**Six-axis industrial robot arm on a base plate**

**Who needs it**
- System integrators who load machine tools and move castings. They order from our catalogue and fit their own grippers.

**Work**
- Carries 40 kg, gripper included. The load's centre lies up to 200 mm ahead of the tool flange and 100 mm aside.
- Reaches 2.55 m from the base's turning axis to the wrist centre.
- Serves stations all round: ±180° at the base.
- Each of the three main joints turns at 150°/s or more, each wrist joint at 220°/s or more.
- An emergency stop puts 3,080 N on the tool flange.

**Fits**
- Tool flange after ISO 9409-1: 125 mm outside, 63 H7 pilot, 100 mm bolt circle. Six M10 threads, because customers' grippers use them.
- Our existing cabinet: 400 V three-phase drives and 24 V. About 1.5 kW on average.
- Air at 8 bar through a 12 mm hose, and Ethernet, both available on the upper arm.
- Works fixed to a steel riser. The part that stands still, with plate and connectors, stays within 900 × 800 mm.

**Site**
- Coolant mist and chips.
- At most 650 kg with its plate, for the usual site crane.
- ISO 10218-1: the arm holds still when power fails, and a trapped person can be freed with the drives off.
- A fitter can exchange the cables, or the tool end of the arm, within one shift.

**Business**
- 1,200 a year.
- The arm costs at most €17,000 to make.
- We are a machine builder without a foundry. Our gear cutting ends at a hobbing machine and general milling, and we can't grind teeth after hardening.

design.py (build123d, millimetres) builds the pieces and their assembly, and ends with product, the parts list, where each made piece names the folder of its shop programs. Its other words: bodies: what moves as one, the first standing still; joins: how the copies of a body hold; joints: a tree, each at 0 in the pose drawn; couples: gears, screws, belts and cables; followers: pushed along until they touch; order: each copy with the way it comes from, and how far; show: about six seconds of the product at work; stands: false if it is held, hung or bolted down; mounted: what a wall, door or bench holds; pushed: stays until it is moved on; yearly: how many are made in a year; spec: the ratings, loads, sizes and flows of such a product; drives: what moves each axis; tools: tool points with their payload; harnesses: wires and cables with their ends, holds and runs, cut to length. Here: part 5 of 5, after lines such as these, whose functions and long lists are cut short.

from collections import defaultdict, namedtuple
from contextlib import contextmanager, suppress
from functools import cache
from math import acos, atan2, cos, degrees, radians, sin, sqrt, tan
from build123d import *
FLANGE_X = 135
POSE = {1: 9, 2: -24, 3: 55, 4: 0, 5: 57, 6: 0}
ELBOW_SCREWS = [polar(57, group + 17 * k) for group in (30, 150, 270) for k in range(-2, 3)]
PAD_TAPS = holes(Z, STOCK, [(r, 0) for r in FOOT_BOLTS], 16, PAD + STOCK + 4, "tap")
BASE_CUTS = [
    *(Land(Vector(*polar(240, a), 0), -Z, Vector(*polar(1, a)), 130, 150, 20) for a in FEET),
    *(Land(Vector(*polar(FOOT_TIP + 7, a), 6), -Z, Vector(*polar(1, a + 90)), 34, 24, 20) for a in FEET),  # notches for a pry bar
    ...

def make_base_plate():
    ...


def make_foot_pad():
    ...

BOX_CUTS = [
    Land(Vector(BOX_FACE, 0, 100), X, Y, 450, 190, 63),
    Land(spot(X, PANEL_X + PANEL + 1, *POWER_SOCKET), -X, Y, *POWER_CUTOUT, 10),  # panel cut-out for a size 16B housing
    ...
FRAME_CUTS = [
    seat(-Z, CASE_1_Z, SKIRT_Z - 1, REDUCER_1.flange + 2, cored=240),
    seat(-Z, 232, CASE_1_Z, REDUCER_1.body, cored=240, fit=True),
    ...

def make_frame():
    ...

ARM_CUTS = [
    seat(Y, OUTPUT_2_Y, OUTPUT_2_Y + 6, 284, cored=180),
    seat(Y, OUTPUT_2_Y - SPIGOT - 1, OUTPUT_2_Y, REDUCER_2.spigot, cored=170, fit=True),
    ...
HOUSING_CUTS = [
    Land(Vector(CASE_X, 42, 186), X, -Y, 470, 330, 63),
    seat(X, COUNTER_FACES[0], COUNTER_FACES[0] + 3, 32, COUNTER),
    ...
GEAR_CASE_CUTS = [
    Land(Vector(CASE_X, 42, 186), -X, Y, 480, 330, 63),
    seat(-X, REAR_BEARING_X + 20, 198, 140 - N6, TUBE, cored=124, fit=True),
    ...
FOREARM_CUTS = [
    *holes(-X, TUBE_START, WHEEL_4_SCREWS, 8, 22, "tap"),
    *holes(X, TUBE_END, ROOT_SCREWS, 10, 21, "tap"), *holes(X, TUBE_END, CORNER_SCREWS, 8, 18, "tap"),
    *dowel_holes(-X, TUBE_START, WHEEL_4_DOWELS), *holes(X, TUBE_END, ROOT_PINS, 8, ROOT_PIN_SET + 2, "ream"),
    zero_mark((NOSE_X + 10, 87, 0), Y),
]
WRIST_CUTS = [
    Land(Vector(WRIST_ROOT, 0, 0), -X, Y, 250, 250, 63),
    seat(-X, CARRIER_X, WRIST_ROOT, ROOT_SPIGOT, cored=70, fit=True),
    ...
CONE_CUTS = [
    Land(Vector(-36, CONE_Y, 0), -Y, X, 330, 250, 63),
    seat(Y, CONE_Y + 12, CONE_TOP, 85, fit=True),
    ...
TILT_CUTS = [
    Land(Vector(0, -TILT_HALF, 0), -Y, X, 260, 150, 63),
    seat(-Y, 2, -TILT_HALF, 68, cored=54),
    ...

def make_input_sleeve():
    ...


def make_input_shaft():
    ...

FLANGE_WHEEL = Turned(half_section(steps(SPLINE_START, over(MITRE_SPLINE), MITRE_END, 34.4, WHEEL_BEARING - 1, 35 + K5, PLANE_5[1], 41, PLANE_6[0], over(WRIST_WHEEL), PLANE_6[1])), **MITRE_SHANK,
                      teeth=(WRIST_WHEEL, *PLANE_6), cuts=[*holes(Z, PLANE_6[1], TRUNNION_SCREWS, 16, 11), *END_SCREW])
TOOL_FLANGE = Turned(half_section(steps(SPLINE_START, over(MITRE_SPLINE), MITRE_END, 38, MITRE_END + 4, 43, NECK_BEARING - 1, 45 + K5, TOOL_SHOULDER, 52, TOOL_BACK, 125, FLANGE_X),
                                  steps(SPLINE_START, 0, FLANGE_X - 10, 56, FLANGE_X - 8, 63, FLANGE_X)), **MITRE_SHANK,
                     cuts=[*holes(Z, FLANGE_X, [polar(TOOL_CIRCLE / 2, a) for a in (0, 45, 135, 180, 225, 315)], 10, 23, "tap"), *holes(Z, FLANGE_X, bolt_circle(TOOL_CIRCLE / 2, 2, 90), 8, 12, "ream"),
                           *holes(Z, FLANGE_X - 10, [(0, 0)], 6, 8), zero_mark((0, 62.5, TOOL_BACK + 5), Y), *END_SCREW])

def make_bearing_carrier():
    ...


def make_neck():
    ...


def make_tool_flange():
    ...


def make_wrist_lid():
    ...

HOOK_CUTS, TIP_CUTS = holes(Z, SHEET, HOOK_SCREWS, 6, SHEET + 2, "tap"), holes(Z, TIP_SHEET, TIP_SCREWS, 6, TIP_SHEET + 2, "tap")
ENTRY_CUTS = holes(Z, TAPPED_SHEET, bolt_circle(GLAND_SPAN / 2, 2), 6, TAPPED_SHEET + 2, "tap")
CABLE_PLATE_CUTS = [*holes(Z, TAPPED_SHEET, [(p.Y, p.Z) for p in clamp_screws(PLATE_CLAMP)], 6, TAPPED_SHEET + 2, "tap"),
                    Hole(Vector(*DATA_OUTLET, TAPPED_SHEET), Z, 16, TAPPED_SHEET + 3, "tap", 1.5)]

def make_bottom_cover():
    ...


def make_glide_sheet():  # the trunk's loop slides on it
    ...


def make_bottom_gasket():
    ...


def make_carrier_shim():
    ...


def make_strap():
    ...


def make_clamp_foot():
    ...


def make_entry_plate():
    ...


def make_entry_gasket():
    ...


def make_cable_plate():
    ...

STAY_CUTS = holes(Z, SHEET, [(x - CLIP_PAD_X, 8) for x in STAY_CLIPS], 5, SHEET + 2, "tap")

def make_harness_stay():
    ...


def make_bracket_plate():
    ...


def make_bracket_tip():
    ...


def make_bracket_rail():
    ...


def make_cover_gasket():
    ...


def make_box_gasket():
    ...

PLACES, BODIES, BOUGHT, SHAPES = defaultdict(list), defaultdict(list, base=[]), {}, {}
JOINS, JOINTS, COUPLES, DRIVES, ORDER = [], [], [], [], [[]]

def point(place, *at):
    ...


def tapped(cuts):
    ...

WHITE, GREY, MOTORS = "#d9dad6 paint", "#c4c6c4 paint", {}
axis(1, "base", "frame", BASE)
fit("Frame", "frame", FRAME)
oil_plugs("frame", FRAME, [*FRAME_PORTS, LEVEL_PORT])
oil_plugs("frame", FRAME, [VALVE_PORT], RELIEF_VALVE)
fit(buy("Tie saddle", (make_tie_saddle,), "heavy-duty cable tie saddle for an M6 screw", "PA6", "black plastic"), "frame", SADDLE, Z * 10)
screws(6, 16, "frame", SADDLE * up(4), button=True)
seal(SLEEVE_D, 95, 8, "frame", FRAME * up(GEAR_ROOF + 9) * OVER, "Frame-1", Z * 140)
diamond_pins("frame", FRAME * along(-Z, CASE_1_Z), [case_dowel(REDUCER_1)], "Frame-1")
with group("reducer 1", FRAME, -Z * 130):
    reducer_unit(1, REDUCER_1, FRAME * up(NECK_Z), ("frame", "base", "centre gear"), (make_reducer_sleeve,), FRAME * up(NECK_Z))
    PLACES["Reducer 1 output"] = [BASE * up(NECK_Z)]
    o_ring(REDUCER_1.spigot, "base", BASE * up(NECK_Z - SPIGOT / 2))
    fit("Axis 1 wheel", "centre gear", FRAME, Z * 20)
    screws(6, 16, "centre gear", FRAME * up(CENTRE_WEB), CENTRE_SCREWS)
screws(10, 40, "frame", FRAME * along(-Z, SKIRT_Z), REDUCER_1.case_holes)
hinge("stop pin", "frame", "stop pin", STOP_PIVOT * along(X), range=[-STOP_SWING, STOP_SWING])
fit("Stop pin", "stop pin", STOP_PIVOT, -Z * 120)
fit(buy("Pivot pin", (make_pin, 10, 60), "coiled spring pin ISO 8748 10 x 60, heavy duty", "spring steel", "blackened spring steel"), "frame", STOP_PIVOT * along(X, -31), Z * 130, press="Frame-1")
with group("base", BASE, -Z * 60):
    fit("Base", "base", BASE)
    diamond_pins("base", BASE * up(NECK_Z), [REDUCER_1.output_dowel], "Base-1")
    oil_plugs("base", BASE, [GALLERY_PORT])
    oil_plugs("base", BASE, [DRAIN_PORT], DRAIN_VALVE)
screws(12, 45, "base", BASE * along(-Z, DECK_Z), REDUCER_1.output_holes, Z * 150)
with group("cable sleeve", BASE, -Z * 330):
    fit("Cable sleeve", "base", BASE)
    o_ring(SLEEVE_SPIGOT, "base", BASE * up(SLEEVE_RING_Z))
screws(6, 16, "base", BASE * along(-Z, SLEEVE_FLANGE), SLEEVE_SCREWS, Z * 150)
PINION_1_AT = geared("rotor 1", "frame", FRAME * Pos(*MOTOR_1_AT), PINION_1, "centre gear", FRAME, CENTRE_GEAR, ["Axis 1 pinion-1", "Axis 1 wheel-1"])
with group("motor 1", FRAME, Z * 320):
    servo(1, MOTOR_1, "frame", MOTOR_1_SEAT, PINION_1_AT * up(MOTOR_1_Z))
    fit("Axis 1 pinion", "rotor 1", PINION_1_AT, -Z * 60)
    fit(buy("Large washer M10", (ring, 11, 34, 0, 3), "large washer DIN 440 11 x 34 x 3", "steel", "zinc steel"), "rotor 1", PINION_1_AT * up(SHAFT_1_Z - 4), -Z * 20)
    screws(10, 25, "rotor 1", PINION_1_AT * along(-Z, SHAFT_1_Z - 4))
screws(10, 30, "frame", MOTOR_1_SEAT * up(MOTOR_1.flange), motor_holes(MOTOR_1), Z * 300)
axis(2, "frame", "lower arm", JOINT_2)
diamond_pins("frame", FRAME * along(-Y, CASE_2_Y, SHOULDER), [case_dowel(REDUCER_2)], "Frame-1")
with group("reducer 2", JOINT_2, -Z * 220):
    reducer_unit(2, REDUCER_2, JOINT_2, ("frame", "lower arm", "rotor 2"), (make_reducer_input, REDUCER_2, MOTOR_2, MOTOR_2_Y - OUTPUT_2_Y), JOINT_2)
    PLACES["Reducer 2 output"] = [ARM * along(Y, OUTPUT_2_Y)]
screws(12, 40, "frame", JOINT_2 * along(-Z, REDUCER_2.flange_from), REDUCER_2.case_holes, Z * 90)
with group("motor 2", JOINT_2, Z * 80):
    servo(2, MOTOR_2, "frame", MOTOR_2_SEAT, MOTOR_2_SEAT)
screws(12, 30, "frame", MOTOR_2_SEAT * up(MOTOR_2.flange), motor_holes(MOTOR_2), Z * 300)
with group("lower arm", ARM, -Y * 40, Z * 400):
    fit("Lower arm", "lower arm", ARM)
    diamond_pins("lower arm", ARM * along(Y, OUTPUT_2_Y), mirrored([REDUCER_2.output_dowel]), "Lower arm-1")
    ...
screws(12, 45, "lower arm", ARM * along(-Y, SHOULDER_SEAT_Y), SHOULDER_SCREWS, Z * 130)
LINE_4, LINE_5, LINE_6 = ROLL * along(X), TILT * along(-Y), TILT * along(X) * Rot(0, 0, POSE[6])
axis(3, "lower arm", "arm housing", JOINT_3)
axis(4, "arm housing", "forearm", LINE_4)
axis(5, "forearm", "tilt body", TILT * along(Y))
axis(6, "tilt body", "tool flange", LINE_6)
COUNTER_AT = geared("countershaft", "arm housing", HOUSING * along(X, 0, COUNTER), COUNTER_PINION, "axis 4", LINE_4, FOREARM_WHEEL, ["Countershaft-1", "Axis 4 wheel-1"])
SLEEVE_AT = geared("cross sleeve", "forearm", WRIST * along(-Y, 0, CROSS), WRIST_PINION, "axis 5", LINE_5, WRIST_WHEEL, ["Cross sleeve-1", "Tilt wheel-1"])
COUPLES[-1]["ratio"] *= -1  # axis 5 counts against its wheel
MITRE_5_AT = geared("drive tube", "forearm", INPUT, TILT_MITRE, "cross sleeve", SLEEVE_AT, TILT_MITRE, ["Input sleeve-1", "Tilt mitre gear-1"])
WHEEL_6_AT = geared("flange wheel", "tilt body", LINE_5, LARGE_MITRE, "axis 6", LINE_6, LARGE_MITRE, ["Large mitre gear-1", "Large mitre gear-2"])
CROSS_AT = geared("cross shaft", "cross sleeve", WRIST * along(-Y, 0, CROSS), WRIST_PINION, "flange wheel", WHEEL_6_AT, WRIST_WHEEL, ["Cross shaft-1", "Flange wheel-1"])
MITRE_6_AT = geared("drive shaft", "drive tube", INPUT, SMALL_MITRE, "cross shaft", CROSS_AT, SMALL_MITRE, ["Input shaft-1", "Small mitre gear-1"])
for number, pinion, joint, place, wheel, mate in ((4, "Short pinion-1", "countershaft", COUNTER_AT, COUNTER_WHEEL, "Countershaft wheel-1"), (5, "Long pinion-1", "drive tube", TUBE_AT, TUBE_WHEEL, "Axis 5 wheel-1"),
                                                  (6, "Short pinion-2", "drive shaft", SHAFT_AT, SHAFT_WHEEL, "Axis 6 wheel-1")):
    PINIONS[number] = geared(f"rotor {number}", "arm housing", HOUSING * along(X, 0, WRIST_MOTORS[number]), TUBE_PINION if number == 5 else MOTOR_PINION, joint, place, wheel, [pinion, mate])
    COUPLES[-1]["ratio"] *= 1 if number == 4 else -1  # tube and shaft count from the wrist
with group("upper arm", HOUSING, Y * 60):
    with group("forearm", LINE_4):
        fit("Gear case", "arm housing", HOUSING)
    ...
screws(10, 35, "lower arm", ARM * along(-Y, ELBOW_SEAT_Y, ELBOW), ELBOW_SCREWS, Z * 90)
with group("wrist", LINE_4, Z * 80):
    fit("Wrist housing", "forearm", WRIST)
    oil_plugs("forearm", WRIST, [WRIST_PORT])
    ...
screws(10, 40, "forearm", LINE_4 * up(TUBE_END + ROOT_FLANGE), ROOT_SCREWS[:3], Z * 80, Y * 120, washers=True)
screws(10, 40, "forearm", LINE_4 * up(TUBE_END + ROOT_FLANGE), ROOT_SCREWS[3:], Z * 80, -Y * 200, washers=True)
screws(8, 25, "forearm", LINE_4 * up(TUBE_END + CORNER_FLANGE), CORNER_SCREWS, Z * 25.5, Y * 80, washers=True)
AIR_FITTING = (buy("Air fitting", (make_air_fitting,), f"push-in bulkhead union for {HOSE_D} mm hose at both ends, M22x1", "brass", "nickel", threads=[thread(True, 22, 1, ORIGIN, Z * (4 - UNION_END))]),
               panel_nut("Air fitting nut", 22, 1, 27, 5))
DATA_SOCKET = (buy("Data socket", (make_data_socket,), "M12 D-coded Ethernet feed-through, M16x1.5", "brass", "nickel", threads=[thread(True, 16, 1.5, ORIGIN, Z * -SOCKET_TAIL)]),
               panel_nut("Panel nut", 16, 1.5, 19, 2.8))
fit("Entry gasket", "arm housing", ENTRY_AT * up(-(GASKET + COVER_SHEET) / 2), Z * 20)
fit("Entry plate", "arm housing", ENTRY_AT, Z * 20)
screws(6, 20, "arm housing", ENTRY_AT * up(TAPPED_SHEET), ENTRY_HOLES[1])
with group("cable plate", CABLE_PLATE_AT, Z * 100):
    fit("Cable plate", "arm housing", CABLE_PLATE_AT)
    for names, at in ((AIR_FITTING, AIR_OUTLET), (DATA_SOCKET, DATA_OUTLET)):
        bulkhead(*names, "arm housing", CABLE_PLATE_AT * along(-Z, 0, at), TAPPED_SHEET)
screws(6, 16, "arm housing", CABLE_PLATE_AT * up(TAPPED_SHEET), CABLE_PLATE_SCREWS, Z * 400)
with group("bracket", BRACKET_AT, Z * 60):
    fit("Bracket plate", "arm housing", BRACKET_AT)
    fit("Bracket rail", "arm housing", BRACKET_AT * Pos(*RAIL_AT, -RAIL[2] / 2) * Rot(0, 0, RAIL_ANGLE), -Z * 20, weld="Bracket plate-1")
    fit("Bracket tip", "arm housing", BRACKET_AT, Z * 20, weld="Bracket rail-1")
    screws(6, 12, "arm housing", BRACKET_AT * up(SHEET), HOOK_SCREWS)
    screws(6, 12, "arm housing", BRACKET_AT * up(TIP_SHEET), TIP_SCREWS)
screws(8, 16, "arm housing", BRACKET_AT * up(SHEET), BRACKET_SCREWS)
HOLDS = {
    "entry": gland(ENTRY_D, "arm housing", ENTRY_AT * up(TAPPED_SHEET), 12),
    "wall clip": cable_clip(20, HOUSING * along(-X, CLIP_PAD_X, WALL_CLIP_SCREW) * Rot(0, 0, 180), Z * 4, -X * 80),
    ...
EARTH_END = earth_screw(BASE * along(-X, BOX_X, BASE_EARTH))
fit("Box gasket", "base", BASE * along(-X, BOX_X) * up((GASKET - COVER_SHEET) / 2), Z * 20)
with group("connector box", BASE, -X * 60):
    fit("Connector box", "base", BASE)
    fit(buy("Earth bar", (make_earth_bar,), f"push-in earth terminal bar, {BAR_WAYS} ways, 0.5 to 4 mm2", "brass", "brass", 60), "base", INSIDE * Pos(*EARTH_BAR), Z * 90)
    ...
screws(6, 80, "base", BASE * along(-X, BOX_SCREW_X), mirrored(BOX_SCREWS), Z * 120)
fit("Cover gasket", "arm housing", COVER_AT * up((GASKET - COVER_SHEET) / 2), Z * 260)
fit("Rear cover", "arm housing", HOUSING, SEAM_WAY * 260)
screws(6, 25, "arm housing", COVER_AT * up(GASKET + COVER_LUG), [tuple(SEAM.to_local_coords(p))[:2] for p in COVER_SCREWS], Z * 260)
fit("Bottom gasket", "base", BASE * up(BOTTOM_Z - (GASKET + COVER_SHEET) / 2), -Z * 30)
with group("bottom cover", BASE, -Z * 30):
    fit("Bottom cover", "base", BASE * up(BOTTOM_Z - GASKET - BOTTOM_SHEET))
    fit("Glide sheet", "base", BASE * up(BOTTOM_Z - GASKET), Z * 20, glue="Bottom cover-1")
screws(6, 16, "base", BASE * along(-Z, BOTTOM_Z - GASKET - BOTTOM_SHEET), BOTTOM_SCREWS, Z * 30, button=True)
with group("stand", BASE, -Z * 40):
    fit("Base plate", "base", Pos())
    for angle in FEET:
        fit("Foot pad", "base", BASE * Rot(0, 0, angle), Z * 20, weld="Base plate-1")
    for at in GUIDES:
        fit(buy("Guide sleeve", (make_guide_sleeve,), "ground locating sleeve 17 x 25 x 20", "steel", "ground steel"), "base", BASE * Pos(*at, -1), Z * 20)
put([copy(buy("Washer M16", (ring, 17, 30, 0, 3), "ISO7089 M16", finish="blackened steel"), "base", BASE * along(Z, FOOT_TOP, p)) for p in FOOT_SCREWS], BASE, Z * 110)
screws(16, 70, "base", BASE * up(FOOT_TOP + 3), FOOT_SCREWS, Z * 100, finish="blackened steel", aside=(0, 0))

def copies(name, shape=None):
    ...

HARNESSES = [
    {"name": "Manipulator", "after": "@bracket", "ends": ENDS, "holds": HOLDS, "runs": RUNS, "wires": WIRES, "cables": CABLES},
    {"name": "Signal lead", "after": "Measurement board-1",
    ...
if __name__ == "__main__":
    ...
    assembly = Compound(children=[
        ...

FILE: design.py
        *copies("Neck", make_neck()),  # Neck
        *copies("Tool flange", make_tool_flange()),  # Tool flange
        *copies("Carrier shim", make_carrier_shim()),  # Carrier shim
        *copies("Bearing carrier", make_bearing_carrier()),  # Bearing carrier
        *copies("Input sleeve", make_input_sleeve()),  # Input sleeve
        *copies("Input shaft", make_input_shaft()),  # Input shaft
        *copies("Wrist lid", make_wrist_lid()),  # Wrist lid
        *copies("Entry gasket", make_entry_gasket()),  # Entry gasket
        *copies("Entry plate", make_entry_plate()),  # Entry plate
        *copies("Cable plate", make_cable_plate()),  # Cable plate
        *copies("Bracket plate", make_bracket_plate()),  # Bracket plate
        *copies("Bracket rail", make_bracket_rail()),  # Bracket rail
        *copies("Bracket tip", make_bracket_tip()),  # Bracket tip
        *copies("Harness stay", make_harness_stay()),  # Harness stay
        *copies("Strap", make_strap()),  # Strap
        *copies("Clamp foot", make_clamp_foot()),  # Clamp foot
        *copies("Box gasket", make_box_gasket()),  # Box gasket
        *copies("Cover gasket", make_cover_gasket()),  # Cover gasket
        *copies("Bottom gasket", make_bottom_gasket()),  # Bottom gasket
        *copies("Bottom cover", make_bottom_cover()),  # Bottom cover
        *copies("Glide sheet", make_glide_sheet()),  # Glide sheet
        *copies("Base plate", make_base_plate()),  # Base plate
        *copies("Foot pad", make_foot_pad()),  # Foot pad
        *copies("Frame", make_frame()),  # Frame
        *copies("Air fitting"),  # Air fitting
        *copies("Air fitting nut"),  # Air fitting nut
        *copies("Battery"),  # Battery
        *copies("Bearing 6006 inner ring"),  # Bearing 6006 inner ring
        *copies("Bearing 6006 outer ring"),  # Bearing 6006 outer ring
        *copies("Bearing 6210 inner ring"),  # Bearing 6210 inner ring
        *copies("Bearing 6210 outer ring"),  # Bearing 6210 outer ring
        *copies("Bearing 6908 inner ring"),  # Bearing 6908 inner ring
        *copies("Bearing 6908 outer ring"),  # Bearing 6908 outer ring
        *copies("Bearing 32907 inner ring"),  # Bearing 32907 inner ring
        *copies("Bearing 32907 outer ring"),  # Bearing 32907 outer ring
        *copies("Bearing 32908 inner ring"),  # Bearing 32908 inner ring
        *copies("Bearing 32908 outer ring"),  # Bearing 32908 outer ring
        *copies("Bearing 32909 inner ring"),  # Bearing 32909 inner ring
        *copies("Bearing 32909 outer ring"),  # Bearing 32909 outer ring
        *copies("Bearing 71821 inner ring"),  # Bearing 71821 inner ring
        *copies("Bearing 71821 outer ring"),  # Bearing 71821 outer ring
        *copies("Bearing 71920 inner ring"),  # Bearing 71920 inner ring
        *copies("Bearing 71920 outer ring"),  # Bearing 71920 outer ring
        *copies("Bearing 71922 inner ring"),  # Bearing 71922 inner ring
        *copies("Bearing 71922 outer ring"),  # Bearing 71922 outer ring
        *copies("Brake button"),  # Brake button
        *copies("Bumper"),  # Bumper
        *copies("Button boot"),  # Button boot
        *copies("Button screw M5x16"),  # Button screw M5x16
        *copies("Button screw M6x16"),  # Button screw M6x16
        *copies("Cable block 29"),  # Cable block 29
        *copies("Cable block 32"),  # Cable block 32
        *copies("Cable clip 18"),  # Cable clip 18
        *copies("Cable clip 20"),  # Cable clip 20
        *copies("Cap screw M3x6"),  # Cap screw M3x6
        *copies("Cap screw M3x10"),  # Cap screw M3x10
        *copies("Cap screw M4x8"),  # Cap screw M4x8
        *copies("Cap screw M4x10"),  # Cap screw M4x10
        *copies("Cap screw M5x12"),  # Cap screw M5x12
        *copies("Cap screw M5x16"),  # Cap screw M5x16
        *copies("Cap screw M5x20"),  # Cap screw M5x20
        *copies("Cap screw M6x12"),  # Cap screw M6x12
        *copies("Cap screw M6x16"),  # Cap screw M6x16
        *copies("Cap screw M6x20"),  # Cap screw M6x20
        *copies("Cap screw M6x25"),  # Cap screw M6x25
        *copies("Cap screw M6x50"),  # Cap screw M6x50
        *copies("Cap screw M6x55"),  # Cap screw M6x55
        *copies("Cap screw M6x60"),  # Cap screw M6x60
        *copies("Cap screw M6x80"),  # Cap screw M6x80
        *copies("Cap screw M8x16"),  # Cap screw M8x16
        *copies("Cap screw M8x20"),  # Cap screw M8x20
        *copies("Cap screw M8x25"),  # Cap screw M8x25
        *copies("Cap screw M8x40"),  # Cap screw M8x40
        *copies("Cap screw M8x50"),  # Cap screw M8x50
        *copies("Cap screw M10x25"),  # Cap screw M10x25
        *copies("Cap screw M10x30"),  # Cap screw M10x30
        *copies("Cap screw M10x35"),  # Cap screw M10x35
        *copies("Cap screw M10x40"),  # Cap screw M10x40
        *copies("Cap screw M10x50"),  # Cap screw M10x50
        *copies("Cap screw M12x30"),  # Cap screw M12x30
        *copies("Cap screw M12x40"),  # Cap screw M12x40
        *copies("Cap screw M12x45"),  # Cap screw M12x45
        *copies("Cap screw M16x70"),  # Cap screw M16x70
        *copies("Circlip 17"),  # Circlip 17
        *copies("Circlip 20"),  # Circlip 20
        *copies("Circlip 25"),  # Circlip 25
        *copies("Circlip 40"),  # Circlip 40
        *copies("Damper"),  # Damper
        *copies("Data socket"),  # Data socket
        *copies("Diamond pin 8x24"),  # Diamond pin 8x24
        *copies("Dowel 8x20"),  # Dowel 8x20
        *copies("Dowel 8x50"),  # Dowel 8x50
        *copies("Drain valve"),  # Drain valve
        *copies("Earth bar"),  # Earth bar
        *copies("Gland 24"),  # Gland 24
        *copies("Gland 37"),  # Gland 37
        *copies("Guide sleeve"),  # Guide sleeve
        *copies("Hardened washer M8"),  # Hardened washer M8
        *copies("Hardened washer M10"),  # Hardened washer M10
        *copies("Key 6x16"),  # Key 6x16
        *copies("Key 8x32"),  # Key 8x32
        *copies("Key 10x32"),  # Key 10x32
        *copies("Large washer M10"),  # Large washer M10
        *copies("Motor 1 brake"),  # Motor 1 brake
        *copies("Motor 1 head"),  # Motor 1 head
        *copies("Motor 1 resolver"),  # Motor 1 resolver
        *copies("Motor 1 rotor"),  # Motor 1 rotor
        *copies("Motor 1 shield"),  # Motor 1 shield
        *copies("Motor 1 stator"),  # Motor 1 stator
        *copies("Motor 2 brake"),  # Motor 2 brake
        *copies("Motor 2 head"),  # Motor 2 head
        *copies("Motor 2 resolver"),  # Motor 2 resolver
        *copies("Motor 2 rotor"),  # Motor 2 rotor
        *copies("Motor 2 shield"),  # Motor 2 shield
        *copies("Motor 2 stator"),  # Motor 2 stator
        *copies("Motor 3 brake"),  # Motor 3 brake
        *copies("Motor 3 head"),  # Motor 3 head
        *copies("Motor 3 resolver"),  # Motor 3 resolver
        *copies("Motor 3 rotor"),  # Motor 3 rotor
        *copies("Motor 3 shield"),  # Motor 3 shield
        *copies("Motor 3 stator"),  # Motor 3 stator
        *copies("Motor 5 brake"),  # Motor 5 brake
        *copies("Motor 5 head"),  # Motor 5 head
        *copies("Motor 5 resolver"),  # Motor 5 resolver
        *copies("Motor 5 rotor"),  # Motor 5 rotor
        *copies("Motor 5 shield"),  # Motor 5 shield
        *copies("Motor 5 stator"),  # Motor 5 stator
        *copies("Needle bearing HK1512"),  # Needle bearing HK1512
        *copies("Needle bearing HK1712"),  # Needle bearing HK1712
        *copies("Needle bearing HK2016"),  # Needle bearing HK2016
        *copies("Needle bearing HK2512"),  # Needle bearing HK2512
        *copies("Needle bearing K17"),  # Needle bearing K17
        *copies("Needle bearing seal"),  # Needle bearing seal
        *copies("O-ring 47x2"),  # O-ring 47x2
        *copies("O-ring 73x2"),  # O-ring 73x2
        *copies("O-ring 75x2"),  # O-ring 75x2
        *copies("O-ring 77x2"),  # O-ring 77x2
        *copies("O-ring 89x2"),  # O-ring 89x2
        *copies("O-ring 92x2"),  # O-ring 92x2
        *copies("O-ring 107x2"),  # O-ring 107x2
        *copies("O-ring 109x2"),  # O-ring 109x2
        *copies("O-ring 127x2"),  # O-ring 127x2
        *copies("O-ring 137x2"),  # O-ring 137x2
        *copies("O-ring 171x2"),  # O-ring 171x2
        *copies("O-ring 177x2"),  # O-ring 177x2
        *copies("O-ring 247x2"),  # O-ring 247x2
        *copies("O-ring 277x2"),  # O-ring 277x2
        *copies("Oil plug"),  # Oil plug
        *copies("Panel nut"),  # Panel nut

        *copies("Pivot pin"),  # Pivot pin
        *copies("Power socket"),  # Power socket
        *copies("Reducer 1 case"),  # Reducer 1 case
        *copies("Reducer 1 input"),  # Reducer 1 input
        *copies("Reducer 1 output"),  # Reducer 1 output
        *copies("Reducer 2 case"),  # Reducer 2 case
        *copies("Reducer 2 input"),  # Reducer 2 input
        *copies("Reducer 2 output"),  # Reducer 2 output
        *copies("Reducer 3 case"),  # Reducer 3 case
        *copies("Reducer 3 input"),  # Reducer 3 input
        *copies("Reducer 3 output"),  # Reducer 3 output
        *copies("Relief valve"),  # Relief valve
        *copies("Sealing cap 65"),  # Sealing cap 65
        *copies("Sealing cap 85"),  # Sealing cap 85
        *copies("Sealing ring"),  # Sealing ring
        *copies("Shaft seal 40"),  # Shaft seal 40
        *copies("Shaft seal 42"),  # Shaft seal 42
        *copies("Shaft seal 52"),  # Shaft seal 52
        *copies("Shaft seal 75"),  # Shaft seal 75
        *copies("Shaft seal 105"),  # Shaft seal 105
        *copies("Shaft seal 130"),  # Shaft seal 130
        *copies("Shim 17"),  # Shim 17
        *copies("Shim 25"),  # Shim 25
        *copies("Shim 30"),  # Shim 30
        *copies("Shim 40"),  # Shim 40
        *copies("Shim 45"),  # Shim 45
        *copies("Shim 100"),  # Shim 100
        *copies("Signal socket"),  # Signal socket
        *copies("Spacer"),  # Spacer
        *copies("Spring pin 3x20"),  # Spring pin 3x20
        *copies("Spring pin 3x24"),  # Spring pin 3x24
        *copies("Spring pin 6x20"),  # Spring pin 6x20
        *copies("Standoff"),  # Standoff
        *copies("Thrust washer 15"),  # Thrust washer 15
        *copies("Thrust washer 17"),  # Thrust washer 17
        *copies("Thrust washer 20"),  # Thrust washer 20
        *copies("Thrust washer 25"),  # Thrust washer 25
        *copies("Tie saddle"),  # Tie saddle
        *copies("Toothed washer"),  # Toothed washer
        *copies("Washer M16"),  # Washer M16
        *copies("Wrist motor brake"),  # Wrist motor brake
        *copies("Wrist motor head"),  # Wrist motor head
        *copies("Wrist motor resolver"),  # Wrist motor resolver
        *copies("Wrist motor rotor"),  # Wrist motor rotor
        *copies("Wrist motor shield"),  # Wrist motor shield
        *copies("Wrist motor stator"),  # Wrist motor stator
    ])

IRON, ALLOY, BAR, MILD, TOUGH, CASE = "ductile iron", "aluminium A356", "aluminium 6061-T6", "mild steel S235", "alloy steel 42CrMo4", "case-hardening steel 16MnCr5"
STEEL, ZINC, BLACK = "ground steel", "zinc steel", "black paint"
MADE = {
    "Base plate": (MILD, WHITE), "Foot pad": (MILD, WHITE, PAD_TAPS), "Base": (IRON, WHITE, BASE_CUTS), "Bottom cover": ("steel DC01", ZINC), "Connector box": (ALLOY, BLACK, BOX_CUTS),
    "Measurement board": ("FR4", "green plastic"), "Brake release board": ("FR4", "green plastic"), "Cable sleeve": ("steel C45", STEEL),
    "Frame": (IRON, WHITE, FRAME_CUTS), "Stop pin": (TOUGH, ZINC), "Axis 1 pinion": (CASE, STEEL), "Axis 1 wheel": (TOUGH, STEEL), "Lower arm": (IRON, WHITE, ARM_CUTS), "Strap": (MILD, ZINC),
    "Arm housing": (ALLOY, WHITE, HOUSING_CUTS), "Gear case": (ALLOY, WHITE, GEAR_CASE_CUTS), "Rear cover": (ALLOY, WHITE), "Cover gasket": ("rubber NBR", "black rubber"),
    "Entry plate": (MILD, WHITE, ENTRY_CUTS), "Cable plate": (MILD, ZINC, CABLE_PLATE_CUTS), "Bracket plate": (MILD, BLACK, HOOK_CUTS), "Bracket rail": (MILD, BLACK), "Bracket tip": (MILD, BLACK, TIP_CUTS),
    "Short pinion": (CASE, STEEL), "Long pinion": (CASE, STEEL), "Countershaft": (CASE, STEEL), "Countershaft wheel": (TOUGH, STEEL),
    "Axis 4 wheel": (TOUGH, STEEL), "Axis 5 wheel": (TOUGH, STEEL), "Axis 6 wheel": (TOUGH, STEEL), "Drive tube": (TOUGH, STEEL), "Drive shaft": ("steel C45", STEEL),
    "Forearm": (ALLOY, WHITE, FOREARM_CUTS), "Wrist housing": (ALLOY, WHITE, WRIST_CUTS), "Wrist cone": (ALLOY, WHITE, CONE_CUTS), "Wrist lid": (BAR, WHITE),
    "Bearing carrier": (BAR, "aluminium"), "Cross cartridge": ("steel C45", STEEL), "Large mitre gear": (CASE, STEEL), "Small mitre gear": (CASE, STEEL), "Cross sleeve": (CASE, STEEL), "Cross shaft": (CASE, STEEL),
    "Tilt wheel": (CASE, STEEL), "Flange wheel": (CASE, STEEL, FLANGE_WHEEL.cuts), "End washer": ("steel C45", STEEL), "Trunnion pin": (TOUGH, STEEL),
    "Tilt body": (IRON, WHITE, TILT_CUTS), "Neck": ("steel C45", WHITE), "Tool flange": (TOUGH, "nickel", TOOL_FLANGE.cuts),
    "Tube coupling": (TOUGH, STEEL), "Shaft coupling": (TOUGH, STEEL), "Input sleeve": (CASE, STEEL), "Input shaft": (CASE, STEEL), "Seal track": (CASE, STEEL),
    "Box gasket": ("rubber NBR", "black rubber"), "Entry gasket": ("rubber NBR", "black rubber"), "Bottom gasket": ("rubber NBR", "black rubber"),
    "Tilt mitre gear": (CASE, STEEL), "Clamp foot": ("steel DC01", ZINC), "Bearing retainer": ("steel C45", "bright steel"), **dict.fromkeys(("Carrier shim", "Cartridge shim", "Neck shim"), ("steel DC01", "bright steel")),
    "Harness stay": (MILD, ZINC, STAY_CUTS), "Glide sheet": ("PET", "white plastic"),
}

product = {
    "name": "Six-axis industrial robot, 40 kg, 2.55 m",
    "yearly": 1200,
    "pieces": {**{name: {"folder": name.lower().replace(" ", "_"), "material": material, "finish": finish, **({"threads": tapped(*cuts)} if cuts else {})} for name, (material, finish, *cuts) in MADE.items()}, **BOUGHT},
    "bodies": dict(BODIES),
    "joins": JOINS,
    "joints": JOINTS,
    "couples": COUPLES,
    "followers": [{"joint": "stop pin", "between": ["Stop pin-1", "Base-1"], "pushed": True}],
    "drives": sorted(DRIVES, key=lambda drive: drive["joint"]),
    "tools": [{"on": "Tool flange-1", "at": point(LINE_6, 0, 0, FLANGE_X), "payload_kg": 40}],
    "order": ORDER[0],
    "harnesses": HARNESSES,
    "stands": False,
    "mounted": ["Base plate-1"],  # parked, it stands on the plate; for work its edges are stitch-welded to the site's riser, which is left out
    "show": [{"move": {f"axis {k}": angle - POSE[k] for k, angle in enumerate(pose, 1)}, "seconds": seconds} for pose, seconds in (
        ((-35, 42, 18, 0, 30, -35), 1.5), ((-35, 5, -5, 0, 85, -35), 1), ((100, 20, -45, 180, -55, 190), 2), ((100, 45, -20, 180, 25, 370), 1), (POSE.values(), 2))],
    "spec": {"grams": 561000, "volts": 400, "watts": 1500, "mates": [["Tool flange-1", "PCD 100"]],  # 465 kg, with 96 kg of plate, pads and bracket
             "loads": [{"on": "Tool flange-1", "newtons": 3080, "way": [0, 0, -1], "at": point(LINE_6, 0, 0, FLANGE_X)}]},  # 40 kg at 77 m/s2, in an emergency stop
}
